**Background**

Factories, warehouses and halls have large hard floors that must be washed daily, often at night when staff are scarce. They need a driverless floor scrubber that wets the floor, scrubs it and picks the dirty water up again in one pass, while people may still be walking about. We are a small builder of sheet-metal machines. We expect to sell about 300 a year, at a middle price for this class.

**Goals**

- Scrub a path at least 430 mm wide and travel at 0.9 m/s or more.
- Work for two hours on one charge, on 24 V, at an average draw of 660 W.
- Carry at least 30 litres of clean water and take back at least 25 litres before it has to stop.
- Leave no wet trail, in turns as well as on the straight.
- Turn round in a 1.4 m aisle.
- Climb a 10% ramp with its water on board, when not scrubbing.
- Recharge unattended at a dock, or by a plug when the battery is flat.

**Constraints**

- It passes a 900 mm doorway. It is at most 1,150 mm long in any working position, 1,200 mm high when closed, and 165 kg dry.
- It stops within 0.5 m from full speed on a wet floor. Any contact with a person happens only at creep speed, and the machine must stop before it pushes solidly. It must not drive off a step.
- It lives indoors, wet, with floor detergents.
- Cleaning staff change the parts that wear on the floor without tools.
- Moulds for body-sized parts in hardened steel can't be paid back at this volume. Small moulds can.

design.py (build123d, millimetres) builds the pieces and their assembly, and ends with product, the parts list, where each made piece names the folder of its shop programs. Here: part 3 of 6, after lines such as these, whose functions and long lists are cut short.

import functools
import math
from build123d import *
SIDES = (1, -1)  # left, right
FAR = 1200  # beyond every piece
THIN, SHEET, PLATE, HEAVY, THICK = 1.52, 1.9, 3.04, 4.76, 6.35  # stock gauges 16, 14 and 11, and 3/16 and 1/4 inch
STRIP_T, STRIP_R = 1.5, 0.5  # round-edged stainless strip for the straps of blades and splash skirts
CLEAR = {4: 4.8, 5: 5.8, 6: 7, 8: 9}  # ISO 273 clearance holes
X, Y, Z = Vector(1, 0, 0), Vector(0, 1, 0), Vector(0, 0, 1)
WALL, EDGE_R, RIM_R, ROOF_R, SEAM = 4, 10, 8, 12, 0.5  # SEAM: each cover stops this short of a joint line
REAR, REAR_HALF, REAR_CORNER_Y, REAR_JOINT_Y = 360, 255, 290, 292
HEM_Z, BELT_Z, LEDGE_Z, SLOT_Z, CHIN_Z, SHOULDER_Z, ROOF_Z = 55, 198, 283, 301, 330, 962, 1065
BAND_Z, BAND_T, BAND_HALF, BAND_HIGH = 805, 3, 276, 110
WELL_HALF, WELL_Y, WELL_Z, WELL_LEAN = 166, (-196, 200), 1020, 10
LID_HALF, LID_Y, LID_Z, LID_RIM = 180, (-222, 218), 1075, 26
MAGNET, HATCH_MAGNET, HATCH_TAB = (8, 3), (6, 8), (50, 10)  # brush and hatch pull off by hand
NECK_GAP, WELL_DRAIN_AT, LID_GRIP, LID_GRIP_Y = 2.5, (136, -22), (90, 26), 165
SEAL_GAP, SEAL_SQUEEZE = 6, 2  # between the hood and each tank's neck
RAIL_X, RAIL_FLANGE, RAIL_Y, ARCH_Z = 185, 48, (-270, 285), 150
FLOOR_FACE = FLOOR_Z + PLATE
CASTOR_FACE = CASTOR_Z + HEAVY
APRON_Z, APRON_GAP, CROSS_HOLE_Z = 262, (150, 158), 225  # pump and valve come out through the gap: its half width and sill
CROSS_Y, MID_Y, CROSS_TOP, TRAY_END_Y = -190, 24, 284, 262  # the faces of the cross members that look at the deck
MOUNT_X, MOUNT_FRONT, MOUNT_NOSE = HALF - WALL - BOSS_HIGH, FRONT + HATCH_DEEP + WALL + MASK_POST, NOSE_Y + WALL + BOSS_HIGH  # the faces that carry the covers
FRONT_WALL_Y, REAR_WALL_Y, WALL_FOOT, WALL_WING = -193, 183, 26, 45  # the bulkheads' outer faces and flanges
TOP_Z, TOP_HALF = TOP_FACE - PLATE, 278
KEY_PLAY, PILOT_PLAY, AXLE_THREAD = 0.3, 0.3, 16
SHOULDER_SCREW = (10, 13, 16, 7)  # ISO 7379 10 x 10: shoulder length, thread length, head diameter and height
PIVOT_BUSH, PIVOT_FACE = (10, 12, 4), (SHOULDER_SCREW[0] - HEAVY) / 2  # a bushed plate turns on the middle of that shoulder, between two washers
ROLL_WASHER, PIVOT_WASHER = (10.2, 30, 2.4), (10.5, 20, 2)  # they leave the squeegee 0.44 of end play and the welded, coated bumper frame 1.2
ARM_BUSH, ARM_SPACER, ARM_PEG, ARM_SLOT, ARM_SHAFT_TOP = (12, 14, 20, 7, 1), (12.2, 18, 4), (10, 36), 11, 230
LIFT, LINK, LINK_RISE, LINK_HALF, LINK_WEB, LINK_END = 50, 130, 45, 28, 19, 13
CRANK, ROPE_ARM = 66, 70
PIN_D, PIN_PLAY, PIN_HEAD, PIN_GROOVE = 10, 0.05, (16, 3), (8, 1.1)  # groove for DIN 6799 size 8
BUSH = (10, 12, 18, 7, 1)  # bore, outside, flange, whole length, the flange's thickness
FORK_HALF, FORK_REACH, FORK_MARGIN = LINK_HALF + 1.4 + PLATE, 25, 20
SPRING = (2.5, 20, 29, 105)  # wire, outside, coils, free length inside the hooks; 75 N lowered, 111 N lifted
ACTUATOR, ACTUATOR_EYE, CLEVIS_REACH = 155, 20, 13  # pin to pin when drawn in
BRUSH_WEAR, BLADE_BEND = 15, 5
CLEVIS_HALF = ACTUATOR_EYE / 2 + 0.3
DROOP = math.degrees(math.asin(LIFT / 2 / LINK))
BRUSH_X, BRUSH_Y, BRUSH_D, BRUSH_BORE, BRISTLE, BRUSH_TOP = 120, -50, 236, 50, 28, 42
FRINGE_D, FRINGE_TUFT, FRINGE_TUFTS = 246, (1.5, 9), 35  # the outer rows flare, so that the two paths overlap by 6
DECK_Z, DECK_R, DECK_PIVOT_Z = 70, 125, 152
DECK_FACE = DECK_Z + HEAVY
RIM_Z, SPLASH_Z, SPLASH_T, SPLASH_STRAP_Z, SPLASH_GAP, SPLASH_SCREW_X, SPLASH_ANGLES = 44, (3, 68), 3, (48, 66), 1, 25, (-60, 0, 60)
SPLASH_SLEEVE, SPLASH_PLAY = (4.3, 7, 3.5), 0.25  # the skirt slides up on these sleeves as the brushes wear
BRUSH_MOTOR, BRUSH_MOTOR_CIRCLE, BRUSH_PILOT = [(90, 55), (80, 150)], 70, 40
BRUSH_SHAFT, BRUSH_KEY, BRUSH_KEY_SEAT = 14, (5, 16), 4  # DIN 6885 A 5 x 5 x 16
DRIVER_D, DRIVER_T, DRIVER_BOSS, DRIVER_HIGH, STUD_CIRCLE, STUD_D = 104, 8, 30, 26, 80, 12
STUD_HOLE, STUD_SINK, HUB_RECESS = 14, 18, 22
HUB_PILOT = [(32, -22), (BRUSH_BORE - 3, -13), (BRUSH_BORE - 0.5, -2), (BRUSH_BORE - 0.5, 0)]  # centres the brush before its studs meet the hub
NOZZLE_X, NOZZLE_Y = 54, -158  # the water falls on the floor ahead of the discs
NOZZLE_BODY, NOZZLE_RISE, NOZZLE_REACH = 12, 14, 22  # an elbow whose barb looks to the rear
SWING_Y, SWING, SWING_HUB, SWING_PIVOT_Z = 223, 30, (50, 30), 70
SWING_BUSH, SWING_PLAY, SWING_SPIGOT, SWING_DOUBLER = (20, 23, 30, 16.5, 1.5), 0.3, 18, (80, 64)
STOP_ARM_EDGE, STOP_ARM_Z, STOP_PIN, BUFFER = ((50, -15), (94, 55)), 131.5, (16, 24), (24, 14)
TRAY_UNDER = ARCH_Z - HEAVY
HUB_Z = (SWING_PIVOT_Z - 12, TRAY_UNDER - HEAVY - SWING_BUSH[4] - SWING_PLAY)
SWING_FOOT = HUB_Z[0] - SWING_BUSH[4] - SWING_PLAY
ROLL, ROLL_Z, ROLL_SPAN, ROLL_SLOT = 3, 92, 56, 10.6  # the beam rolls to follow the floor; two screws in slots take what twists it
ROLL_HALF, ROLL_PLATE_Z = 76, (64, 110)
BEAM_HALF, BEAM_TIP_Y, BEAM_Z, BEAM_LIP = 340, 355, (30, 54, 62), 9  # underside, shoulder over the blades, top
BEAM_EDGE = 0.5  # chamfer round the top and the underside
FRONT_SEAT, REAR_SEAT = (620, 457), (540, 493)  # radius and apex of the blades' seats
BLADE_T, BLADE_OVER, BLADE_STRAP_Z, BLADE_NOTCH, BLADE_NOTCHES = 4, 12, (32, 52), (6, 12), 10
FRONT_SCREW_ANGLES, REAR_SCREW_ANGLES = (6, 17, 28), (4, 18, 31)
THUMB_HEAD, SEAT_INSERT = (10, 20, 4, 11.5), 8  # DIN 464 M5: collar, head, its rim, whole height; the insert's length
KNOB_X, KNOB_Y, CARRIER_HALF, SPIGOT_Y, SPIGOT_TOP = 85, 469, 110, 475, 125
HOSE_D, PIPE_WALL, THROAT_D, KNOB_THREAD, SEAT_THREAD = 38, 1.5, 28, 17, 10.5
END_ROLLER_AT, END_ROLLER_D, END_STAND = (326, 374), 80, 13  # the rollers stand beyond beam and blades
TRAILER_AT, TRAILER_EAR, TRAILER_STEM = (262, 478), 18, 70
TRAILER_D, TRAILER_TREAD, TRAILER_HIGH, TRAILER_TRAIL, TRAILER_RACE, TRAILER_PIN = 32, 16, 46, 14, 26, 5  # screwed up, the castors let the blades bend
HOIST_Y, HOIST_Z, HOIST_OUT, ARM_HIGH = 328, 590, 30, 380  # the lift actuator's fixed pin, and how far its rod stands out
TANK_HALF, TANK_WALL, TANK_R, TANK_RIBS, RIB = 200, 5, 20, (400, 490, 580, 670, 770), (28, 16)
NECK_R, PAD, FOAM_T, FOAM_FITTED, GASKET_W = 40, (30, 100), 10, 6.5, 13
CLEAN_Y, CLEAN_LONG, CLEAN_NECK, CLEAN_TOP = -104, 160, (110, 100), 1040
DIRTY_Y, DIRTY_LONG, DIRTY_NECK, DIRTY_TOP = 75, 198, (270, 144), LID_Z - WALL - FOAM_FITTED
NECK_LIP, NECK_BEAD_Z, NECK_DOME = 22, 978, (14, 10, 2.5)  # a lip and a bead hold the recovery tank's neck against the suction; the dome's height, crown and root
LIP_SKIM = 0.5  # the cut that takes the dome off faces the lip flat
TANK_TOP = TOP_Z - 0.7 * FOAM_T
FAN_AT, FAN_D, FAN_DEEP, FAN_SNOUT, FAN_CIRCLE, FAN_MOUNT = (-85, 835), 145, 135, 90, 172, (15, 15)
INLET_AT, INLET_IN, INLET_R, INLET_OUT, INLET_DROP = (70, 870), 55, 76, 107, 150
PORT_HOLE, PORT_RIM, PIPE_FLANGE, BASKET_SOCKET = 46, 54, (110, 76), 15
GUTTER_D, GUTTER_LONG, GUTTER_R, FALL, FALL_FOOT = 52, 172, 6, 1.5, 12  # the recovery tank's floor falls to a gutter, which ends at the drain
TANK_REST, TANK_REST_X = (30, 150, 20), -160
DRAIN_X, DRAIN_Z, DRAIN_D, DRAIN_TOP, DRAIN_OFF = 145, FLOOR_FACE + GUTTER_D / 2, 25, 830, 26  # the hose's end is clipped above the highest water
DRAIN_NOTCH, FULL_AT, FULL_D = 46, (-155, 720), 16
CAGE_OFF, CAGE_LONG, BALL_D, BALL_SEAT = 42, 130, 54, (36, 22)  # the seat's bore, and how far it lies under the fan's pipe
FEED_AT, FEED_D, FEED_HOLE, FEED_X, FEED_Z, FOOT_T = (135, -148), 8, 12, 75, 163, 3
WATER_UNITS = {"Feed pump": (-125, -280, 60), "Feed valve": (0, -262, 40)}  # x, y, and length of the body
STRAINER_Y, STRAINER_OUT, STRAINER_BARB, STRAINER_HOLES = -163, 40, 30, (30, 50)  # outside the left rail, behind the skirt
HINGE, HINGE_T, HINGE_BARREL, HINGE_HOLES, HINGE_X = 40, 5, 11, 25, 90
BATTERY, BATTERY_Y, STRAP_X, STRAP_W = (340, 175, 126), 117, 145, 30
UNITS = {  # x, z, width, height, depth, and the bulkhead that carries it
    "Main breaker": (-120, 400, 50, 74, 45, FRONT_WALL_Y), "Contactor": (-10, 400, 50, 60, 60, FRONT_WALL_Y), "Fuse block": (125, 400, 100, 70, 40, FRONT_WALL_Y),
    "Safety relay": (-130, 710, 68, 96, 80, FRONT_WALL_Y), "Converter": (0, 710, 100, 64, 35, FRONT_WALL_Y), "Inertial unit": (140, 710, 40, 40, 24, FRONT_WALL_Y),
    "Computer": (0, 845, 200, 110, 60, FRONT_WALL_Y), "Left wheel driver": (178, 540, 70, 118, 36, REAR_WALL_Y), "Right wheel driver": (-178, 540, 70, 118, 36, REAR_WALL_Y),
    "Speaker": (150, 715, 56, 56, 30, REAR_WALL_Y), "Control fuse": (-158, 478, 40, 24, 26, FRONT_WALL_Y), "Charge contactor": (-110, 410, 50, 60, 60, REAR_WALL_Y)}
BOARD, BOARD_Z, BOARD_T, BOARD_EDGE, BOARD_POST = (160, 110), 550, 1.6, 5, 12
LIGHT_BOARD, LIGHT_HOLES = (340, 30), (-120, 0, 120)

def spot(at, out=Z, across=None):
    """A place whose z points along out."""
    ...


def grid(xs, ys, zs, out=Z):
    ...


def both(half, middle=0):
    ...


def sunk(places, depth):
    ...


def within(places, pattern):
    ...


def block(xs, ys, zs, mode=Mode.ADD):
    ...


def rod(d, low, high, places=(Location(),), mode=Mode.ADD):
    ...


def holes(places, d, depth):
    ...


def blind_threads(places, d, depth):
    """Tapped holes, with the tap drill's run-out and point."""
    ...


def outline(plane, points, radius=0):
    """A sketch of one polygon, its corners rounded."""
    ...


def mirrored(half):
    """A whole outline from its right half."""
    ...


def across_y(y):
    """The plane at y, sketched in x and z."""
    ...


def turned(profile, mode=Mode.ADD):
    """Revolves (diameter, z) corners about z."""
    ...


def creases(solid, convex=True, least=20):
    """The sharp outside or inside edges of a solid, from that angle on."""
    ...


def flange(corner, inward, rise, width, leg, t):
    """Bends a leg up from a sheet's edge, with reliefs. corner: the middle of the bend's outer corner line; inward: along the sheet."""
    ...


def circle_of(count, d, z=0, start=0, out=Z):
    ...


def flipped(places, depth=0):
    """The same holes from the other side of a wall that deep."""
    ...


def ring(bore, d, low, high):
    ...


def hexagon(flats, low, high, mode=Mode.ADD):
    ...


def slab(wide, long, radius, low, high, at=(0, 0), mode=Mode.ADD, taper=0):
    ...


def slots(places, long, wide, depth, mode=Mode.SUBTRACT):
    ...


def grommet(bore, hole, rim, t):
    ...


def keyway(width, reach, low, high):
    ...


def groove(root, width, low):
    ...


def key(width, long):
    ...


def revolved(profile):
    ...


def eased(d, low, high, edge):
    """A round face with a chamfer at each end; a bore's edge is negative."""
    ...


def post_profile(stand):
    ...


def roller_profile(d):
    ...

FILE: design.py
def make_arm_spacer():
    return make_washer(*ARM_SPACER)


def make_pivot_washer():
    return make_washer(*PIVOT_WASHER)


def make_pivot_bush():
    return make_washer(*PIVOT_BUSH)


def washer_pairs(screws, washer):
    """One at each end of every shoulder."""
    return within(screws, grid([0], [0], (0, SHOULDER_SCREW[0] - washer[2])))


def make_shoulder_screw():
    shoulder, long, head, high = SHOULDER_SCREW
    with BuildPart() as screw:
        revolved(([(7, -long), (8, 0.5 - long), (8, 0), (PIN_D - PIN_PLAY, 0), (PIN_D - PIN_PLAY, shoulder), (head, shoulder), (head, shoulder + high)], []))
        hexagon(5, shoulder + high / 2, shoulder + high, Mode.SUBTRACT)
    return screw.part


# ---------------------------------------------------------------- lift linkages

DECK_ROOT = Pos(0, CROSS_Y + FORK_REACH, DECK_PIVOT_Z)
YOKE_ROOT = Pos(0, SWING_Y + SWING_HUB[1] / 2 + FORK_REACH, SWING_PIVOT_Z)
LOWER_LINK = Rot(-DROOP, 0, 0)
UPPER_LINK = Pos(0, 0, LINK_RISE) * LOWER_LINK
PIVOTS = [Pos((link * Pos(0, y)).position) for link in (LOWER_LINK, UPPER_LINK) for y in (0, LINK)]  # lower root, lower tip, upper root, upper tip
ALL_PIVOTS = within([DECK_ROOT, YOKE_ROOT], PIVOTS)
TIP_FORK = PIVOTS[1] * Rot(0, 0, 180)
DIAGONAL = PIVOTS[3].position
SPRING_PLACE = spot(-DIAGONAL.normalized() * PIN_D / 2, DIAGONAL)
SPRING_FITTED = DIAGONAL.length + PIN_D  # the hooks pass round the pins
CRANK_PIN = (DECK_ROOT * UPPER_LINK * Pos(0, 0, CRANK)).position
DECK_ANCHOR = Vector(0, MID_Y - CLEVIS_REACH, CRANK_PIN.Z)
DECK_STROKE, HOIST_STROKE = CRANK * LIFT / LINK, ROPE_ARM * LIFT / LINK
ACTUATORS = [spot(DECK_ANCHOR, -Y), spot((0, HOIST_Y, HOIST_Z), -Z)]
ACTUATOR_RODS = [spot(CRANK_PIN, -Y), ACTUATORS[1] * Pos(0, 0, ACTUATOR + HOIST_OUT)]
ANCHORS = [Pos(place.position) for place in ACTUATORS]
ROPE_EYE = YOKE_ROOT * UPPER_LINK * Pos(0, ROPE_ARM, LINK_WEB)
HOIST_ARMS = [Pos(0, REAR_WALL_Y, HOIST_Z) * Rot(0, turn, 0) for turn in (0, 180)]
ARM_HOLES = grid([CLEVIS_HALF + 26], [PLATE], both(ARM_HIGH / 2 - 10), Y)
ARM_SCREWS = within(HOIST_ARMS, ARM_HOLES)


def cross_holes(points, d, half):
    holes([spot((half, y, z), X) for y, z in points], d, 2 * half)


def channel_link():
    side = [(-LINK_END, 0), (LINK + LINK_END, 0), (LINK + LINK_END, 7), (LINK + 7, LINK_END), (-7, LINK_END), (-LINK_END, 7)]
    block(both(LINK_HALF), (-LINK_END, LINK + LINK_END), (-LINK_WEB, PLATE - LINK_WEB))
    for s in SIDES:
        flange((s * LINK_HALF, LINK / 2, -LINK_WEB), -s * X, Z, LINK + 2 * LINK_END, LINK_WEB, PLATE)
        extrude(outline(Plane.YZ.offset(s * LINK_HALF), side), -s * PLATE)
    cross_holes([(0, 0), (LINK, 0)], BUSH[1], LINK_HALF)


def make_link():
    with BuildPart() as link:
        channel_link()
        holes([spot((0, ROPE_ARM, -LINK_WEB), -Z)], CLEAR[6], PLATE)
    return link.part


def make_crank_link():
    with BuildPart() as link:
        channel_link()
        slab(SPRING[1] + 4, LINK, 6, -LINK_WEB, 0, (0, LINK / 2 + 28), Mode.SUBTRACT)  # the spring passes here
    return link.part


def make_crank_arm():
    top = CRANK + LINK_END
    with BuildPart() as arm:
        extrude(outline(Plane.YZ, [(-7, LINK_END), (50, LINK_END), (LINK_END, top - 6), (7, top), (-7, top), (-LINK_END, top - 6), (-LINK_END, CRANK - 10)]), PLATE / 2, both=True)
        cross_holes([(0, CRANK)], PIN_D + 0.2, PLATE)
    return arm.part


def fork(low, high):
    block(both(FORK_HALF), (-FORK_REACH, PLATE - FORK_REACH), (low, high))
    for s in SIDES:
        flange((s * FORK_HALF, -FORK_REACH, (low + high) / 2), -s * X, Y, high - low, FORK_REACH + LINK_END, PLATE)
    cross_holes([(0, 0), (0, LINK_RISE)], PIN_D, FORK_HALF)


def make_link_fork():
    with BuildPart() as piece:
        fork(-FORK_MARGIN, LINK_RISE + FORK_MARGIN)
    return piece.part


def make_chassis_fork():
    return make_link_fork()


def make_deck_tower():
    with BuildPart() as tower:
        fork(DECK_FACE - DECK_PIVOT_Z + LIFT / 2, LINK_RISE + LINK_END)
    return tower.part


def flanged_bush(bore, d, rim, long, t):
    with BuildPart() as bush:
        turned([(bore, t), (rim, t), (rim, 0), (d, 0), (d, t + 0.4 - long), (d - 0.5, t - long), (bore, t - long)])
    return bush.part


def make_link_bush():
    return flanged_bush(*BUSH)


def pin_profile(half):
    """A headed pin through cheeks that are twice half across, from its tip to its head."""
    d, tip = PIN_D - PIN_PLAY, -half - 4.5
    return [(d - 1.6, tip), (d, tip + 0.8), (d, half), (PIN_HEAD[0], half), (PIN_HEAD[0], half + PIN_HEAD[1])], []


def pin_groove(half):
    return -half - 0.5 - PIN_GROOVE[1]


def pin(half):
    with BuildPart() as piece:
        revolved(pin_profile(half))
        groove(*PIN_GROOVE, pin_groove(half))
    return piece.part


def make_link_pin():
    return pin(FORK_HALF)


def make_crank_pin():
    return pin(LINK_HALF + 0.3)


def make_anchor_pin():
    return pin(CLEVIS_HALF + PLATE)


def make_pin_clip():
    with BuildPart() as clip:
        turned([(PIN_GROOVE[0], 0), (16, 0), (16, 1), (PIN_GROOVE[0], 1)])
        block((0, 10), both(3.4), (0, 1), Mode.SUBTRACT)
    return clip.part


def make_crank_sleeve():
    return ring(PIN_D + 0.2, 16, 0, 14.5)


def make_anchor_lug():
    with BuildPart() as lug:
        extrude(outline(Plane.XY, [(CLEVIS_REACH, -20), (CLEVIS_REACH, 20), (-7, 12), (-11, 7), (-11, -7), (-7, -12)]), PLATE)
        holes([Pos(0, 0, PLATE)], PIN_D + 0.2, PLATE)
    return lug.part


def make_hoist_arm():
    reach = HOIST_Y - REAR_WALL_Y
    half = [(0, ARM_HIGH / 2), (24, ARM_HIGH / 2), (reach - 28, 11), (reach + 7, 11), (reach + 12, 6)]
    with BuildPart() as arm:
        extrude(outline(Plane.YZ.offset(CLEVIS_HALF), half + [(y, -z) for y, z in reversed(half)]), PLATE)
        flange((CLEVIS_HALF, 0, 0), Y, X, ARM_HIGH, 38, PLATE)
        cross_holes([(reach, 0)], PIN_D + 0.2, CLEVIS_HALF + PLATE)
        holes(ARM_HOLES, CLEAR[4], PLATE)
    return arm.part


def make_lift_actuator():
    with BuildPart() as case:
        rod(20, *both(ACTUATOR_EYE / 2), [spot((0, 0, 0), X)])
        block(both(ACTUATOR_EYE / 2), both(10), (0, 13))
        slab(80, 42, 18, 13, 42, (-19, 0))  # gearbox
        rod(33, 42, ACTUATOR - 28)
        rod(38, 42, 100, [Pos(-38, 0)])  # motor
        holes([Pos(0, 0, ACTUATOR)], ACTUATOR_EYE + 0.1, ACTUATOR - 45)
        cross_holes([(0, 0)], PIN_D + 0.05, ACTUATOR_EYE)
    return case.part


def make_lift_actuator_rod():
    with BuildPart() as ram:
        rod(ACTUATOR_EYE, 45 - ACTUATOR, 9)
        cross_holes([(0, 0)], BUSH[1], ACTUATOR_EYE)
    return ram.part


def make_eye_bush():
    return ring(*BUSH[:2], *both(7.5))


def make_lift_spring():  # the room that coils and hooks take
    return ring(SPRING[1] - 2 * SPRING[0], SPRING[1], 0, SPRING_FITTED)


def make_rope_eye():
    with BuildPart() as eye:
        rod(6, -12, 0)
        rod(14, 0, 5)
        with Locations(spot((0, 0, 13), X)):
            Torus(8.5, 2.5)
    return eye.part


# ---------------------------------------------------------------- brush deck

BRUSHES = grid(both(BRUSH_X), [BRUSH_Y], [0])
BRUSH_HUBS = sunk(BRUSHES, -BRUSH_TOP)
DECK_HALVES = [Pos(0, BRUSH_Y) * Rot(0, 0, turn) for turn in (0, 180)]
NOZZLES = grid(both(NOZZLE_X), [NOZZLE_Y], [DECK_FACE])
NOZZLE_BARB = spot((0, NOZZLE_REACH, NOZZLE_RISE), Y)
BRUSH_MOTOR_SCREWS = within(BRUSHES, circle_of(4, BRUSH_MOTOR_CIRCLE, DECK_Z, 45, -Z))
BRUSH_KEY_PLACE = spot((BRUSH_KEY_SEAT, 0, DRIVER_HIGH / 2 + 2), X, Z)
HUB_MAGNETS = circle_of(3, STUD_CIRCLE, 0, 60)


def splash_holes(radius):
    z = sum(SPLASH_STRAP_Z) / 2
    return [spot((SPLASH_SCREW_X, s * radius, z), s * Y, Z) for s in SIDES] + [Pos(BRUSH_X, 0) * Rot(0, 0, a) * spot((radius, 0, z), X, Z) for a in SPLASH_ANGLES]


def deck_band(radius, t, heights, edge=0):
    """A strip round one end of the deck."""
    with BuildPart() as band:
        with BuildSketch(Plane.XY.offset(heights[0])):
            SlotCenterToCenter(2 * BRUSH_X, 2 * (radius + t))
            SlotCenterToCenter(2 * BRUSH_X, 2 * radius, mode=Mode.SUBTRACT)
        extrude(amount=heights[1] - heights[0])
        if edge:
            fillet(band.edges().filter_by(Plane.XY), edge)
        split(bisect_by=Plane.YZ.offset(SPLASH_GAP))
        holes(splash_holes(radius + t), CLEAR[4], t + 1)
    return band.part


def make_deck_rim():
    return deck_band(DECK_R - SHEET, SHEET, (RIM_Z, DECK_Z))


def make_splash_skirt():
    radius, sleeve = DECK_R + SPLASH_PLAY, SPLASH_SLEEVE[1]
    with BuildPart() as skirt:
        add(deck_band(radius, SPLASH_T, SPLASH_Z))
        with BuildSketch(*map(Plane, splash_holes(radius + SPLASH_T))):
            with Locations((-BRUSH_WEAR / 2, 0)):
                RectangleRounded(sleeve + BRUSH_WEAR, sleeve + 4 * SPLASH_PLAY, 3)
        extrude(amount=-SPLASH_T - 1, mode=Mode.SUBTRACT)
    return skirt.part


def make_splash_strap():
    return deck_band(DECK_R + SPLASH_SLEEVE[2], STRIP_T, SPLASH_STRAP_Z, STRIP_R)


def make_deck_plate():
    with BuildPart() as plate:
        slots([Pos(0, BRUSH_Y, DECK_FACE)], 2 * (BRUSH_X + DECK_R), 2 * DECK_R, HEAVY, Mode.ADD)
        holes(sunk(BRUSHES, -DECK_FACE), BRUSH_PILOT + 0.4, HEAVY)
        holes(BRUSH_MOTOR_SCREWS, CLEAR[6], HEAVY)
        holes(NOZZLES, CLEAR[8], HEAVY)
    return plate.part


def make_brush_gearmotor():
    with BuildPart() as case:
        for d, end in BRUSH_MOTOR:
            rod(d, 0, end)
        chamfer(case.edges().sort_by(Axis.Z)[-1], 5)
        rod(BRUSH_PILOT, -2.5, 0)
        block(both(12), (-50, -30), (110, 135))  # socket
        holes([spot((0, 0, -2.5), -Z)], 20.1, 32.6)
        holes(circle_of(4, BRUSH_MOTOR_CIRCLE, 0, 45, -Z), 6, 12)
    return case.part


def make_brush_gearmotor_shaft():
    with BuildPart() as shaft:
        revolved(([(BRUSH_SHAFT - 1, 0.5), (BRUSH_SHAFT, 1), (BRUSH_SHAFT, DRIVER_HIGH), (20, DRIVER_HIGH), (20, DECK_FACE - BRUSH_TOP + 30)], []))
        slots([BRUSH_KEY_PLACE], BRUSH_KEY[1], BRUSH_KEY[0], -BRUSH_KEY[0])
        holes([spot((0, 0, 0), -Z)], 5, 14)
    return shaft.part


def make_brush_key():
    return key(*BRUSH_KEY)


def brush_hub_profile():
    return ([*HUB_PILOT, (DRIVER_D - 1, 0), (DRIVER_D, 0.5), (DRIVER_D, DRIVER_T), (DRIVER_BOSS + 4, DRIVER_T), (DRIVER_BOSS, DRIVER_T + 2), (DRIVER_BOSS, DRIVER_HIGH - 0.5), (DRIVER_BOSS - 1, DRIVER_HIGH)],
            [(HUB_RECESS, HUB_PILOT[0][1]), (HUB_RECESS, 0), *eased(BRUSH_SHAFT, 0, DRIVER_HIGH, -0.5)])


def make_brush_hub():
    with BuildPart() as hub:
        revolved(brush_hub_profile())
        keyway(BRUSH_KEY[0], BRUSH_KEY_SEAT + BRUSH_KEY[0] + KEY_PLAY, 0, DRIVER_HIGH)
        with Locations(*circle_of(3, STUD_CIRCLE, out=-Z)):
            CounterSinkHole(STUD_HOLE / 2, STUD_SINK / 2, counter_sink_angle=90)
        holes(flipped(HUB_MAGNETS), MAGNET[0] + 0.2, MAGNET[1])
    return hub.part


def make_disc_brush():
    with BuildPart() as back:
        turned([(BRUSH_BORE, BRISTLE), (BRUSH_D, BRISTLE), (BRUSH_D, BRUSH_TOP - 3), (BRUSH_D - 6, BRUSH_TOP), (BRUSH_D - 30, BRUSH_TOP), (BRUSH_D - 36, BRUSH_TOP - 5), (DRIVER_D + 14, BRUSH_TOP - 5), (DRIVER_D + 6, BRUSH_TOP), (BRUSH_BORE, BRUSH_TOP)])
        rod(STUD_D, 0, DRIVER_T + 3, circle_of(3, STUD_CIRCLE, BRUSH_TOP))
        chamfer(back.edges().group_by(Axis.Z)[-1], 2)
        add(make_brush_keeper(), mode=Mode.SUBTRACT)
    return back.part


def make_brush_keeper():
    with BuildPart(mode=Mode.PRIVATE) as keeper:
        rod(STUD_CIRCLE + 18, BRUSH_TOP - 1.5, BRUSH_TOP)
        holes([Pos(0, 0, BRUSH_TOP)], STUD_CIRCLE - 18, 2)
        holes(circle_of(3, STUD_CIRCLE, BRUSH_TOP), STUD_D, 2)
    return keeper.part


def make_brush_bristles():  # a column for each cluster of tufts
    with BuildPart() as tufts:
        turned([(100, BRISTLE - 2), (BRUSH_D - 4, BRISTLE - 2), (BRUSH_D - 4, BRISTLE), (100, BRISTLE)])
        with BuildSketch():
            for row, count in enumerate((36, 28, 20)):
                with PolarLocations(BRUSH_D / 2 - 9 - 22 * row, count):
                    RegularPolygon(7, 6)
        extrude(amount=BRISTLE - 2)
    return tufts.part


def make_brush_fringe():  # a blade for each flared tuft
    t, wide = FRINGE_TUFT
    with BuildPart() as fringe:
        turned([(BRUSH_D, BRISTLE), (BRUSH_D - 2 * t, BRISTLE), (FRINGE_D - 2 * t, 0), (FRINGE_D, 0)])
        with BuildSketch():
            with PolarLocations(BRUSH_D / 2, FRINGE_TUFTS, 180):
                Rectangle(BRISTLE, math.pi * FRINGE_D / FRINGE_TUFTS - wide)
        extrude(amount=BRISTLE - 2, mode=Mode.SUBTRACT)
    return fringe.part


def make_magnet(d, long):
    with BuildPart() as magnet:
        rod(d, 0, long)
    return magnet.part


def make_nozzle():
    with BuildPart() as nozzle:
        rod(8, -10, 0)
        hexagon(13, 0, 6)
        rod(NOZZLE_BODY, 0, NOZZLE_RISE + NOZZLE_BODY / 2)
        rod(FEED_D + 1, -NOZZLE_REACH, 0, [NOZZLE_BARB])
        rod(5, -10, NOZZLE_RISE + 3.5, mode=Mode.SUBTRACT)
        holes([NOZZLE_BARB], 6, NOZZLE_REACH)
    return nozzle.part


# ---------------------------------------------------------------- squeegee

SWING_AXIS = Pos(0, SWING_Y)
SWING_END = spot((0, SWING_Y, SWING_FOOT), -Z)
STOP_ARMS = [Pos(0, SWING_Y, STOP_ARM_Z) * Rot(0, turn, 0) for turn in (0, 180)]
STOP_ARM_WAY = (Vector(STOP_ARM_EDGE[1]) - Vector(STOP_ARM_EDGE[0])).normalized()
STOP_TOUCH = Vector(STOP_ARM_EDGE[1]) + (STOP_ARM_WAY.cross(Z) - STOP_ARM_WAY) * BUFFER[0] / 2  # the buffer's middle, seen from the arm that meets it
SWING_STOPS = [spot((SWING_AXIS * Rot(0, 0, -s * SWING) * Pos(s * STOP_TOUCH.X, STOP_TOUCH.Y, ARCH_Z)).position) for s in SIDES]
KNOBS = grid(both(KNOB_X), [KNOB_Y], [BEAM_Z[2]])
END_POSTS = grid(both(END_ROLLER_AT[0]), END_ROLLER_AT[1:], [BEAM_Z[2]])
TRAILERS = [spot((x, TRAILER_AT[1], BEAM_Z[1]), Z, -Y) for x in both(TRAILER_AT[0])]
TRAILER_TOPS = sunk(TRAILERS, BEAM_Z[1] - TRAILER_HIGH)
TRAILER_AXLE = spot((-TRAILER_TRAIL, 0, TRAILER_D / 2 - TRAILER_HIGH), Y)
SPIGOT = Pos(0, SPIGOT_Y, BEAM_Z[1] + 1)

ROLL_PIVOT = spot((0, ALL_PIVOTS[5].position.Y + FORK_REACH + THICK, ROLL_Z), Y)  # on the plate across the back of the rear fork
ROLL_HOLES = grid((0, *both(ROLL_SPAN)), [0], [0])
ROLL_SCREWS = within([ROLL_PIVOT], ROLL_HOLES)


def seat_centre(seat):
    return Pos(0, seat[1] - seat[0])


def seat_angle(seat, over=0):
    """Half the angle that a blade's seat spans."""
    return math.degrees(math.asin(BEAM_HALF / seat[0]) + over / seat[0])


def blade_holes(seat, angles, way, off):
    """On the face that lies off a seat; way is -1 at the front and 1 at the rear."""
    return [seat_centre(seat) * Rot(0, 0, s * a) * spot((0, seat[0] + way * off, sum(BLADE_STRAP_Z) / 2), way * Y) for s in SIDES for a in angles]


FRONT_BLADE, REAR_BLADE = (FRONT_SEAT, FRONT_SCREW_ANGLES, -1), (REAR_SEAT, REAR_SCREW_ANGLES, 1)
SEAT_HOLES = blade_holes(*FRONT_BLADE, 0.1) + blade_holes(*REAR_BLADE, 0.1)


def crescent(z, margin, ears=False):
    """The beam's plan between the two seats."""
    with BuildSketch(Plane.XY.offset(z), mode=Mode.PRIVATE) as plan:
        with Locations(seat_centre(REAR_SEAT)):
            Circle(REAR_SEAT[0] + margin)
        for s in SIDES * ears:
            with Locations(Pos(s * TRAILER_AT[0], TRAILER_AT[1]) * Rot(0, 0, 90 - s * 26) * Pos(-25, 0)):
                SlotCenterToCenter(50, 2 * TRAILER_EAR)
        with Locations(seat_centre(FRONT_SEAT)):
            Circle(FRONT_SEAT[0] - margin, mode=Mode.SUBTRACT)
        with Locations((0, BEAM_TIP_Y - margin)):
            Rectangle(2 * (BEAM_HALF + margin), FAR, align=(Align.CENTER, Align.MIN), mode=Mode.INTERSECT)
    return plan.sketch


def make_squeegee_beam():
    under, shoulder, top = BEAM_Z
    with BuildPart() as beam:
        extrude(crescent(shoulder, BEAM_LIP, ears=True), top - shoulder, taper=2)
        extrude(crescent(under, 0), shoulder - under)
        levels = beam.edges().group_by(Axis.Z)
        chamfer(levels[0] + levels[-1], BEAM_EDGE)
        rod(THROAT_D, under, top, [Pos(0, SPIGOT_Y)], Mode.SUBTRACT)
        rod(HOSE_D + 0.1, 0, top, [SPIGOT], Mode.SUBTRACT)
        blind_threads(KNOBS + END_POSTS, 8, KNOB_THREAD)
        holes(flipped(TRAILERS), 8, top - shoulder)
        blind_threads(SEAT_HOLES, 8, SEAT_THREAD)
    return beam.part


def make_blade_insert():
    return ring(5, 8, -SEAT_INSERT, 0)


def blade_strip(blade, off, t, heights, over, edge=0):
    seat, _, way = blade
    near, far = seat[0] + way * off, seat[0] + way * (off + t)
    span = seat_angle(seat, over)
    plane = Plane(seat_centre(seat) * Rot(0, 0, -span) * Plane.YZ.location)
    revolve(outline(plane, [(near, heights[0]), (far, heights[0]), (far, heights[1]), (near, heights[1])], edge), Axis(seat_centre(seat).position, Z), 2 * span)
    holes(blade_holes(*blade, off + t + 1), CLEAR[5], t + 2)


def notch_angles():
    return [seat_angle(FRONT_SEAT) * (2 * k + 1 - BLADE_NOTCHES) / BLADE_NOTCHES for k in range(BLADE_NOTCHES)]


def make_front_blade():
    with BuildPart() as blade:
        blade_strip(FRONT_BLADE, 0, BLADE_T, (0, BEAM_Z[1]), BLADE_OVER)
        with Locations(*(seat_centre(FRONT_SEAT) * Rot(0, 0, a) * Pos(0, FRONT_SEAT[0]) for a in notch_angles())):  # water runs in here
            Box(BLADE_NOTCH[0], 4 * BLADE_T, 2 * BLADE_NOTCH[1], mode=Mode.SUBTRACT)
    return blade.part


def make_rear_blade():
    with BuildPart() as blade:
        blade_strip(REAR_BLADE, 0, BLADE_T, (0, BEAM_Z[1]), BLADE_OVER)
    return blade.part


def make_front_blade_strap():
    with BuildPart() as strap:
        blade_strip(FRONT_BLADE, BLADE_T, STRIP_T, BLADE_STRAP_Z, -BLADE_OVER, STRIP_R)
    return strap.part


def make_rear_blade_strap():
    with BuildPart() as strap:
        blade_strip(REAR_BLADE, BLADE_T, STRIP_T, BLADE_STRAP_Z, -BLADE_OVER, STRIP_R)
    return strap.part


def make_hose_spigot():
    return ring(HOSE_D - 2 * PIPE_WALL, HOSE_D, 0, SPIGOT_TOP - SPIGOT.position.Z)


def make_roll_fork():
    with BuildPart() as piece:
        fork(-FORK_MARGIN, LINK_RISE + FORK_MARGIN)
        holes([(YOKE_ROOT * TIP_FORK).inverse() * ROLL_PIVOT], CLEAR[8] + 1, THICK + PLATE)
    return piece.part


def make_roll_washer():
    return make_washer(*ROLL_WASHER)


def make_roll_plate():
    low, high = ROLL_PLATE_Z
    with BuildPart() as plate:
        slab(2 * ROLL_HALF, high - low, 8, -THICK, 0, (0, ROLL_Z - (low + high) / 2))
        holes(ROLL_HOLES, 8, THICK)
    return plate.part


def make_carrier_plate():
    """Its upright turns on the middle roll screw, until the ends of its slots meet the outer two."""
    front, rear = ROLL_PIVOT.position.Y + PIVOT_FACE, KNOB_Y + 16
    slot = PIN_D - PIN_PLAY + 2 * ROLL_SPAN * math.sin(math.radians(ROLL))
    with BuildPart() as carrier:
        extrude(outline(Plane.XY.offset(BEAM_Z[2]), mirrored([(CARRIER_HALF, front), (CARRIER_HALF, rear - 8), (CARRIER_HALF - 8, rear)])), HEAVY)
        flange((0, front, BEAM_Z[2]), Y, Z, 2 * CARRIER_HALF, ROLL_PLATE_Z[1] - BEAM_Z[2], HEAVY)
        for s in SIDES:  # room for fingers at the star knobs
            corners = [(ROLL_HALF - 4, ROLL_PLATE_Z[1]), (KNOB_X, ROLL_Z - 8), (CARRIER_HALF, ROLL_Z - 8), (CARRIER_HALF, ROLL_PLATE_Z[1])]
            extrude(outline(across_y(front), [(s * x, z) for x, z in corners]), HEAVY, Y, mode=Mode.SUBTRACT)
        holes([spot((0, front, ROLL_Z), -Y)], PIVOT_BUSH[1], HEAVY)
        slots([spot((x, front, ROLL_Z), -Y, Z) for x in both(ROLL_SPAN)], slot, ROLL_SLOT, HEAVY)
        for x, y, wide in ((KNOB_X, KNOB_Y, CLEAR[8]), (-KNOB_X, KNOB_Y, CLEAR[8]), (0, SPIGOT_Y, HOSE_D + 1.5)):  # open to the rear, so that the beam slides off
            slots([spot((x, y + 20, BEAM_Z[2] + HEAVY), Z, Y)], 40 + wide, wide, HEAVY)
    return carrier.part


def make_swing_hub():
    with BuildPart() as hub:
        block(both(SWING_HUB[0] / 2), both(SWING_HUB[1] / 2), HUB_Z)
        rod(SWING_BUSH[1], *HUB_Z, mode=Mode.SUBTRACT)
    return hub.part


def make_swing_bush():
    return flanged_bush(*SWING_BUSH)


def swing_post_profile():
    """Its spigot passes the doubler and the tray, and is welded flush with the tray's top."""
    d, shoulder = SWING_BUSH[0] - 0.06, TRAY_UNDER - HEAVY
    return [(d - 1.6, SWING_FOOT), (d, SWING_FOOT + 0.8), (d, shoulder), (SWING_SPIGOT, shoulder), (SWING_SPIGOT, ARCH_Z - 2), (SWING_SPIGOT - 4, ARCH_Z)], []


def make_swing_post():
    with BuildPart() as post:
        revolved(swing_post_profile())
        blind_threads([spot((0, 0, SWING_FOOT), -Z)], 8, AXLE_THREAD)
    return post.part


def make_swing_doubler():
    with BuildPart() as doubler:
        slab(*SWING_DOUBLER, 12, -HEAVY, 0)
        holes([Location()], SWING_SPIGOT + 0.3, HEAVY)
    return doubler.part


def make_stop_arm():
    (root, tip), side, back, cheek = STOP_ARM_EDGE, SWING_HUB[0] / 2, SWING_HUB[1] / 2 - 0.5, FORK_HALF + 0.5
    with BuildPart() as arm:
        extrude(outline(Plane.XY, [(side, root[1]), root, tip, (tip[0] - 14, tip[1] + 11), (cheek, 44), (cheek, back), (side, back)]), HEAVY / 2, both=True)
    return arm.part


def make_stop_pin():
    with BuildPart() as stop:
        rod(STOP_PIN[0], -STOP_PIN[1], 0)
    return stop.part


def make_swing_buffer():
    return ring(STOP_PIN[0] - 1, BUFFER[0], -STOP_PIN[1], BUFFER[1] - STOP_PIN[1])


def star_grip(d, high):
    with BuildSketch(Plane.XY.offset(high / 2)) as star:
        Circle(d / 2)
        with PolarLocations(0.56 * d, 7):
            Circle(0.15 * d, mode=Mode.SUBTRACT)
        fillet(star.vertices(), 0.06 * d)
    extrude(star.sketch, high / 2)
    rod(16, 0, high / 2)


def make_star_knob():
    with BuildPart() as knob:
        star_grip(40, 26)
        rod(8, -20, 0)
    return knob.part


def make_stem_nut():
    with BuildPart() as knob:
        star_grip(40, 26)
        rod(8, 0, 26, mode=Mode.SUBTRACT)
    return knob.part


def make_trim_knob():
    with BuildPart() as knob:
        star_grip(32, 22)
        rod(8, 0, 14, mode=Mode.SUBTRACT)
    return knob.part


def make_support_castor_stem():
    with BuildPart() as stem:
        turned([(0, -1), (TRAILER_RACE - 5, -1), (TRAILER_RACE - 5, -4), (6, -4), (6, -8.1), (9, -8.1), (6, -9.5), (0, -9.5)])  # race and king pin
        rod(8, -1, TRAILER_STEM)
    return stem.part


def make_support_castor_fork():
    top, inner, axle_z, race = -4.05, TRAILER_TREAD / 2 + 2, TRAILER_AXLE.position.Z, TRAILER_RACE / 2
    with BuildPart() as legs:
        extrude(outline(Plane.XZ, [(race, top), (race, -9), (5 - TRAILER_TRAIL, axle_z - 6), (-TRAILER_TRAIL - 7, axle_z - 6), (-race, top)], 2), inner + 1.25, both=True)
        block(both(TRAILER_D), both(inner), (-8, -TRAILER_HIGH), Mode.SUBTRACT)
        turned([(TRAILER_RACE, 0), (3 * TRAILER_D, 0), (3 * TRAILER_D, -6), (TRAILER_RACE, -6)], Mode.SUBTRACT)
        holes([Location()], 6.2, TRAILER_HIGH)
        rod(TRAILER_PIN, *both(inner), [TRAILER_AXLE])
        for s in SIDES:
            rod(8, s * (inner + 1.25), s * (inner + 3.5), [TRAILER_AXLE])
    return legs.part


def make_support_castor_wheel():
    tread, hub = TRAILER_TREAD / 2, TRAILER_TREAD / 2 + 1.8
    half = [(TRAILER_PIN + 0.2, hub), (11, hub), (12, tread / 2), (TRAILER_D - 14, tread / 2), (TRAILER_D - 11, tread), (TRAILER_D, tread)]
    with BuildPart() as wheel:
        turned(half + [(across, -z) for across, z in reversed(half)])
        fillet(wheel.edges().filter_by(GeomType.CIRCLE).group_by(SortBy.RADIUS)[-1], 2.5)
    return wheel.part


def make_end_post():
    with BuildPart() as post:
        revolved(post_profile(END_STAND))
    return post.part


def make_end_roller():
    with BuildPart() as roller:
        revolved(roller_profile(END_ROLLER_D))
    return roller.part


# ---------------------------------------------------------------- tanks, suction and water feed

DIRTY_BACK = DIRTY_Y + DIRTY_LONG / 2
FAN, INLET = (spot((x, REAR_WALL_Y, z), Y) for x, z in (FAN_AT, INLET_AT))
TANK_PORTS = sunk([FAN, INLET], REAR_WALL_Y - DIRTY_BACK)
FLOAT, BASKET = sunk([FAN, INLET], INLET_IN)
EXHAUST = spot((-50, 100, 52), Y)
WELL_DRAIN = spot((*WELL_DRAIN_AT, WELL_Z - WALL), -Z)
DRAIN_PORT = spot((DRAIN_X, DIRTY_BACK, DRAIN_Z), Y)
FEED_PORT = spot((*FEED_AT, FLOOR_FACE), -Z)
FULL_PORT, FULL_GROMMET = (spot((FULL_AT[0], y, FULL_AT[1]), Y) for y in (DIRTY_BACK, REAR_WALL_Y))
CAGE_AXIS = spot((0, 0, -CAGE_OFF), Y)  # downward
BALL_DROP = CAGE_LONG - 3 - BALL_D / 2
BALL_RISE = BALL_DROP - BALL_SEAT[1] - math.sqrt(BALL_D**2 - BALL_SEAT[0] ** 2) / 2
BALL = FLOAT * CAGE_AXIS * Pos(0, 0, BALL_DROP)
FAN_MOUNTS = within([FAN], circle_of(3, FAN_CIRCLE, 0, 90))
PIPE_HOLES = grid(both(PIPE_FLANGE[0] / 2 - 10), [0], [SHEET])
PIPE_SCREWS = within([FAN, INLET], PIPE_HOLES)
TANK_PADS = grid(both(TANK_HALF - TANK_R - PAD[0] / 2), (CLEAN_Y, DIRTY_Y), [TOP_Z], -Z) + [
    spot((x, y, sum(TANK_RIBS[:2]) / 2), out, Z) for y, out in ((FRONT_WALL_Y + SHEET, Y), (REAR_WALL_Y - SHEET, -Y)) for x in both(TANK_HALF - TANK_R - PAD[1] / 2)]
DRAIN_CLIP = spot((DRAIN_X, REAR, DRAIN_TOP + 25), Y)
STRAINER = spot((RAIL_X + HEAVY, STRAINER_Y, FEED_Z), X, Y)
WATER_PLACES = {"Feed strainer": STRAINER} | {name: Pos(x, y, CASTOR_FACE) for name, (x, y, _) in WATER_UNITS.items()}
WATER_WASHERS = [place for x, y, long in WATER_UNITS.values() for place in grid([x], both(long / 2 + 8, y), [CASTOR_FACE + FOOT_T])]
STRAINER_WASHERS = within([STRAINER], grid(STRAINER_HOLES, [0], [FOOT_T]))
LOW_BARB, HIGH_BARB = FEED_Z - CASTOR_FACE, CROSS_HOLE_Z - CASTOR_FACE
BARBS = {"Feed strainer": [spot((0, STRAINER_BARB, STRAINER_OUT), Y), spot((-STRAINER_BARB, 0, STRAINER_OUT), -X)], "Feed pump": [spot((52, s * 18, LOW_BARB), X) for s in SIDES],
         "Feed valve": [spot((-38, 0, LOW_BARB), -X), *(spot((s * 38, 0, HIGH_BARB), s * X) for s in SIDES)]}
CLAMPS = {  # the spigot's diameter, and each clamp's host and place
    "Feed clamp": (FEED_D + 1, [*((f"Nozzle-{n}", place * NOZZLE_BARB * Pos(0, 0, -6)) for n, place in enumerate(NOZZLES, 1)),
                                *((f"{name}-1", WATER_PLACES[name] * barb * Pos(0, 0, -6)) for name, ends in BARBS.items() for barb in ends),
                                ("Feed spigot-1", FEED_PORT * Pos(0, 0, 16)), ("Well spigot-1", WELL_DRAIN * Pos(0, 0, 16))]),
    "Drain clamp": (DRAIN_D, [("Drain spigot-1", DRAIN_PORT * Pos(0, 0, 17))]),
    "Suction clamp": (HOSE_D, [("Suction fan-1", FAN * EXHAUST * Pos(0, 0, -12)), ("Inlet pipe-1", INLET * spot((0, INLET_DROP - 12, INLET_OUT), Y))])}
HINGES = [spot((x, LID_Y[0] - 2, ROOF_Z + WALL), Z, Y) for x in both(HINGE_X)]
HOOD_HINGE_HOLES, LID_HINGE_HOLES = (within(HINGES, grid([s * HINGE_HOLES / 2], both(HINGE_HOLES / 2), [0])) for s in (-1, 1))


def gutter_form(inset):
    with BuildPart(mode=Mode.PRIVATE) as gutter:
        rod(GUTTER_D - 2 * inset, inset - GUTTER_LONG, -inset, [DRAIN_PORT])
        fillet(gutter.edges().sort_by(Axis.Y)[-1], GUTTER_R - inset)
        fillet(gutter.edges().sort_by(Axis.Y)[0], TANK_R - inset)
    return gutter.part


def ribs(y, long, heights, inset):
    """The sections of round grooves in two opposite walls."""
    radius, deep = RIB
    low, high = heights[0] - radius - 3, heights[-1] + radius + 3
    with BuildSketch(Plane.YZ, mode=Mode.PRIVATE) as grooves:
        with Locations(*((middle, z) for middle in both(long / 2 + radius - deep, y) for z in heights)):
            Circle(radius + inset)
        with Locations(*((middle, (low + high) / 2) for middle in both(long / 2 - inset + 2 * radius, y))):
            Rectangle(4 * radius, high - low + RIM_R)
        fillet([corner for corner in grooves.vertices() if low - 2 < corner.Y < high + 2], RIM_R - inset)
    return grooves.sketch


def tank_form(y, long, neck, top, drained, inset):
    """A ribbed tank; its neck is moulded shut by a dome above the trim line."""
    dome, crown, root = NECK_DOME
    with BuildPart(mode=Mode.PRIVATE) as form:
        block(both(TANK_HALF - inset), both(long / 2 - inset, y), (FLOOR_FACE + inset, TANK_TOP - inset))
        if drained:
            split(bisect_by=Plane(Pos(DRAIN_X, y, FLOOR_FACE + FALL_FOOT) * Rot(0, FALL, 0)).offset(inset))
        fillet(form.edges(), TANK_R - inset)
        if drained:
            add(gutter_form(inset))
            fillet(creases(form.part, False, 1), GUTTER_R + inset)
        slab(neck[0] - 2 * inset, neck[1] - 2 * inset, NECK_R - inset, TANK_TOP - TANK_R, top + (LIP_SKIM if drained else dome) - inset, (0, y))
        fillet(form.edges().group_by(Axis.Z)[-1], (RIM_R if drained else crown) - inset)
        shoulder = form.faces().filter_by(Plane.XY).sort_by(Axis.Z)[-2]
        fillet(shoulder.inner_wires()[0].edges(), 6 + inset)
        extrude(ribs(y, long, TANK_RIBS, inset), TANK_HALF + 1, both=True, mode=Mode.SUBTRACT)
        if drained:
            extrude(ribs(y, neck[1], [NECK_BEAD_Z], inset), TANK_HALF + 1, both=True, mode=Mode.SUBTRACT)
            step = NECK_LIP - TANK_WALL + inset
            slab(neck[0] - 2 * step, neck[1] - 2 * step, NECK_R - step, top - inset, top + dome - inset, (0, y))
            fillet(form.edges().group_by(Axis.Z)[-1], crown - inset)
            lip = form.faces().filter_by(Plane.XY).sort_by(Axis.Z)[-2]
            fillet(lip.inner_wires()[0].edges(), root + inset)
    return form.part


CLEAN_TANK, DIRTY_TANK = (CLEAN_Y, CLEAN_LONG, CLEAN_NECK, CLEAN_TOP, False), (DIRTY_Y, DIRTY_LONG, DIRTY_NECK, DIRTY_TOP, True)


def tank(sizes):
    add(tank_form(*sizes, 0))
    split(bisect_by=Plane.XY.offset(sizes[3]), keep=Keep.BOTTOM)
    add(tank_form(*sizes, TANK_WALL), mode=Mode.SUBTRACT)


def make_clean_tank():
    with BuildPart() as piece:
        tank(CLEAN_TANK)
        holes([FEED_PORT], FEED_HOLE, TANK_WALL)
    return piece.part


def make_recovery_tank():
    with BuildPart() as piece:
        tank(DIRTY_TANK)
        holes(TANK_PORTS, PORT_HOLE, TANK_WALL)
        holes([DRAIN_PORT], DRAIN_D, TANK_WALL)
        holes([FULL_PORT], FULL_D + 0.5, TANK_WALL)
    return piece.part


def make_tank_rest():
    with BuildPart() as rest:
        slab(*TANK_REST[:2], 3, 0, TANK_REST[2])
    return rest.part


def make_float_switch():  # drawn with its hinged float level
    with BuildPart() as switch:
        turned([(0, 9), (FULL_D, 9), (FULL_D, -TANK_WALL), (26, -TANK_WALL), (26, -10), (12, -10), (12, -32), (17, -32), (17, -80), (0, -80)])
    return switch.part


def weld_spigot(pilot, d, bore):  # its barbs aren't drawn
    with BuildPart() as spigot:
        turned([(bore, -4), (pilot, -4), (pilot, 0), (pilot + 14, 0), (pilot + 14, 4), (d, 4), (d, 27), (d - 1, 30), (bore, 30)])
    return spigot.part


def make_feed_spigot():
    return weld_spigot(FEED_HOLE, FEED_D + 1, 5)


def make_well_spigot():
    return make_feed_spigot()


def make_hose_clamp(d):  # drawn on the spigot, without the hose's wall
    with BuildPart() as clamp:
        rod(d + 1.4, -3.5, 3.5)
        block((0, d / 2 + 4), both(3), both(3.5))
        rod(d, -4, 4, mode=Mode.SUBTRACT)
    return clamp.part


def neck_seal(neck):
    """An edge profile, joined to a ring, that keeps spilt water in the hood's well."""
    with BuildPart() as seal:
        for grow, low, high, mode in ((SEAL_GAP + 5, 0, 2, Mode.ADD), (SEAL_GAP, -WALL, 0, Mode.ADD), (SEAL_GAP + 5, -WALL - 2, -WALL, Mode.ADD), (-SEAL_SQUEEZE, -WALL - 2, 2, Mode.SUBTRACT)):
            slab(neck[0] + 2 * grow, neck[1] + 2 * grow, NECK_R + grow, low, high, mode=mode)
    return seal.part


def make_filler_neck_seal():
    return neck_seal(CLEAN_NECK)


def make_recovery_neck_seal():
    return neck_seal(DIRTY_NECK)


def make_drain_spigot():
    return weld_spigot(DRAIN_D, DRAIN_D, 20)


def make_filler_cap():
    wide, long = (size - 2 * TANK_WALL - 1 for size in CLEAN_NECK)
    with BuildPart() as cap:
        slab(CLEAN_NECK[0] + 8, CLEAN_NECK[1] + 8, NECK_R + 4, 0, 3)
        slab(wide, long, NECK_R - TANK_WALL - 0.5, 0, -12, taper=1)
        slab(wide - 4, long - 4, NECK_R - TANK_WALL - 2.5, 0, -12, mode=Mode.SUBTRACT, taper=-1)
        fillet(creases(cap.part, False), 0.5)
        holes([Pos(20, 0, 3)], 3, 3)  # vent
    return cap.part


def make_tank_pad():
    with BuildPart() as pad:
        slab(*PAD, 4, 0, FOAM_T)
    return pad.part


def make_lid_gasket():
    """Drawn at its free thickness; at work the suction holds the lid down on it."""
    with BuildPart() as gasket:
        for grow, mode in zip(both(GASKET_W, -RIM_R - NECK_LIP), (Mode.ADD, Mode.SUBTRACT)):  # on the flat of the neck's lip
            slab(DIRTY_NECK[0] + grow, DIRTY_NECK[1] + grow, NECK_R + grow / 2, -FOAM_T, 0, mode=mode)
    return gasket.part


def make_fan_gasket():
    return ring(PORT_RIM + 6, FAN_SNOUT, -FOAM_T, 0)


def make_port_grommet():
    return grommet(HOSE_D - 1.6, PORT_HOLE, PORT_RIM, TANK_WALL)


FAN_FACE = SHEET + FOAM_FITTED  # its gasket seats on the pipe's flange, as the tank's wall gives under suction


def make_suction_fan():
    base = FAN_MOUNT[1]
    with BuildPart() as fan:
        turned([(44, 40), (44, FAN_FACE), (FAN_SNOUT, FAN_FACE), (FAN_SNOUT, base - 5), (FAN_D, base), (FAN_D, 75), (100, 85), (100, FAN_DEEP - 6), (88, FAN_DEEP), (0, FAN_DEEP), (0, 40)])
        slots(circle_of(3, FAN_CIRCLE - 20, base + FOOT_T, 90), 38, 18, FOOT_T, Mode.ADD)
        holes(circle_of(3, FAN_CIRCLE, base + FOOT_T, 90), CLEAR[4], FOOT_T)
        rod(HOSE_D, -100, 0, [EXHAUST])
        holes([EXHAUST], HOSE_D - 4, 40)
        slots(circle_of(8, 56, FAN_DEEP), 22, 6, 4)  # the motor's own cooling air
    return fan.part


def make_fan_mount():
    with BuildPart() as mount:
        rod(FAN_MOUNT[0], 0, FAN_MOUNT[1])
        rod(4, -6, 0)
        holes([Pos(0, 0, FAN_MOUNT[1])], 4, 6)
    return mount.part


def pipe_socket():
    """The grommet in it grips a pipe's end."""
    rod(PORT_RIM + 6, -4, BASKET_SOCKET)
    rod(PORT_HOLE, 0, BASKET_SOCKET, mode=Mode.SUBTRACT)
    rod(PORT_RIM + 2, 0, BASKET_SOCKET - TANK_WALL, mode=Mode.SUBTRACT)


def make_float_cage():
    """When the tank is full, the ball rises against the seat under the fan's pipe."""
    down, (seat, seat_drop) = [CAGE_AXIS], BALL_SEAT
    with BuildPart() as cage:
        rod(HOSE_D, -CAGE_OFF, 0)
        rod(70, -24, CAGE_LONG, down)
        pipe_socket()
        rod(HOSE_D - 5, -CAGE_OFF, 0, mode=Mode.SUBTRACT)
        rod(seat, -21, seat_drop, down, Mode.SUBTRACT)
        rod(64, seat_drop, CAGE_LONG - 3, down, Mode.SUBTRACT)
        slots([CAGE_AXIS * Rot(0, 0, 45 * k) * spot((36, 0, (seat_drop + CAGE_LONG) / 2 + 3), X, Z) for k in range(8)], 86, 12, 6)
    return cage.part


def make_float_ball():
    with BuildPart() as ball:
        Sphere(BALL_D / 2)
    return ball.part


def make_debris_basket():
    with BuildPart() as basket:
        slab(100, 170, 12, -75, -2, (0, 50))
        pipe_socket()
        block(both(48), (-40, 122), (-73, -4), Mode.SUBTRACT)
        rod(HOSE_D - 3, -5, 0, mode=Mode.SUBTRACT)
        slots(grid([0], range(40, 120, 12), [0]), 80, 3, 80)
    return basket.part


def inlet_corners():
    return [Vector(0, 0, -INLET_IN), Vector(0, 0, INLET_OUT), Vector(0, INLET_DROP, INLET_OUT)]


def make_inlet_pipe():
    with BuildPart() as pipe:
        with BuildLine():
            FilletPolyline(*inlet_corners(), radius=INLET_R)
        with BuildSketch(Plane.XY.offset(-INLET_IN)):
            Circle(HOSE_D / 2)
            Circle(HOSE_D / 2 - PIPE_WALL, mode=Mode.SUBTRACT)
        sweep()
    return pipe.part


def make_fan_pipe():
    return ring(HOSE_D - 2 * PIPE_WALL, HOSE_D, -INLET_IN, SHEET)


def make_pipe_flange():
    with BuildPart() as plate:
        slab(*PIPE_FLANGE, 14, 0, SHEET)
        holes([Pos(0, 0, SHEET)], HOSE_D + 0.2, SHEET)
        holes(PIPE_HOLES, CLEAR[4], SHEET)
    return plate.part


def make_drain_cuff():
    with BuildPart() as cuff:
        turned([(DRAIN_D, 0), (32, 0), (32, 36), (40, 36), (40, 52), (34, 56), (0, 56), (0, 40), (DRAIN_D, 40)])
    return cuff.part


def make_drain_clip():
    axis = [spot((0, 0, DRAIN_OFF), Y)]
    with BuildPart() as clip:
        rod(37, -8, 8, axis)
        block(both(9), both(8), (0, 12))
        rod(32, -8, 8, axis, Mode.SUBTRACT)
        block(both(15.3), both(8), (DRAIN_OFF, 60), Mode.SUBTRACT)
        holes([spot((0, 0, 0), -Z)], 4, 8)
    return clip.part


def water_foot(name, wide):
    long = WATER_UNITS[name][2]
    slab(wide, long + 30, 5, 0, FOOT_T)
    holes(grid([0], both(long / 2 + 8), [FOOT_T]), CLEAR[4], FOOT_T)


def barbs(places):
    rod(FEED_D + 1, -22, 0, places)
    holes(places, 5, 14)


def make_feed_strainer():
    upright_axis = [spot((0, 0, STRAINER_OUT), Y)]
    with BuildPart() as strainer:
        block((-16, STRAINER_HOLES[1] + 10), both(10), (0, FOOT_T))
        holes(grid(STRAINER_HOLES, [0], [FOOT_T]), CLEAR[4], FOOT_T)
        block(both(10), both(10), (0, STRAINER_OUT))
        rod(36, -14, 14, upright_axis)
        rod(40, -62, -14, upright_axis)  # the bowl unscrews downward
        block(both(14), both(3), (STRAINER_OUT, STRAINER_OUT + 32))  # stopcock
        barbs(BARBS["Feed strainer"])
    return strainer.part


def make_feed_pump():
    with BuildPart() as pump:
        water_foot("Feed pump", 42)
        slab(70, 58, 10, FOOT_T, 50)
        rod(44, 50, 112)
        barbs(BARBS["Feed pump"])
    return pump.part


def make_feed_valve():
    with BuildPart() as valve:
        water_foot("Feed valve", 30)
        slab(44, 38, 5, FOOT_T, 104)
        rod(32, 104, 134)  # coil
        barbs(BARBS["Feed valve"])
    return valve.part


def hinge_leaf(side, low, high):
    axis = [spot((0, 0, HINGE_BARREL / 2), Y)]
    block((side * (HINGE_BARREL / 2 + 0.3), side * HINGE / 2), both(HINGE / 2), (0, HINGE_T))
    block((0, side * HINGE_BARREL), (low, high), (0, HINGE_T))
    rod(HINGE_BARREL - 0.2, low, high, axis)
    with Locations(*grid([side * HINGE_HOLES / 2], both(HINGE_HOLES / 2), [HINGE_T])):
        CounterSinkHole(2.2, 4.5, counter_sink_angle=90)
    return axis


def make_hinge_fixed_leaf():
    with BuildPart() as leaf:
        axis = hinge_leaf(-1, -HINGE / 2, 4.8)
        rod(5, 0, HINGE / 2 + 0.2, axis)
        rod(8, HINGE / 2 + 0.2, HINGE / 2 + 1.2, axis)
    return leaf.part


def make_hinge_moving_leaf():
    with BuildPart() as leaf:
        rod(5.04, 0, HINGE, hinge_leaf(1, 5, HINGE / 2), Mode.SUBTRACT)
    return leaf.part


# ---------------------------------------------------------------- electrics

UNIT_PLACES = {name: spot((x, y, z), Y * math.copysign(1, y)) for name, (x, z, _, _, _, y) in UNITS.items()}
FRONT_UNIT_SCREWS, REAR_UNIT_SCREWS = ([UNIT_PLACES[name] * Pos(x, 0, FOOT_T) for name, sizes in UNITS.items() if sizes[5] == y for x in both(sizes[2] / 2 + 8)] for y in (FRONT_WALL_Y, REAR_WALL_Y))
STRAP_SCREWS = grid(both(STRAP_X), [BATTERY_Y + BATTERY[1] / 2 + 22], [ARCH_Z + PLATE])
BOARD_PLACE, LIGHT_PLACE = spot((0, FRONT_WALL_Y, BOARD_Z), -Y), spot((0, MOUNT_FRONT, BAND_Z), -Y)
BOARD_HOLES = grid(both(BOARD[0] / 2 - BOARD_EDGE), both(BOARD[1] / 2 - BOARD_EDGE), [0])
LIGHT_BOARD_HOLES = grid(LIGHT_HOLES, [LIGHT_BOARD[1] / 2 - BOARD_EDGE], [0])
BOARD_POSTS = within([BOARD_PLACE], BOARD_HOLES) + within([LIGHT_PLACE], LIGHT_BOARD_HOLES)
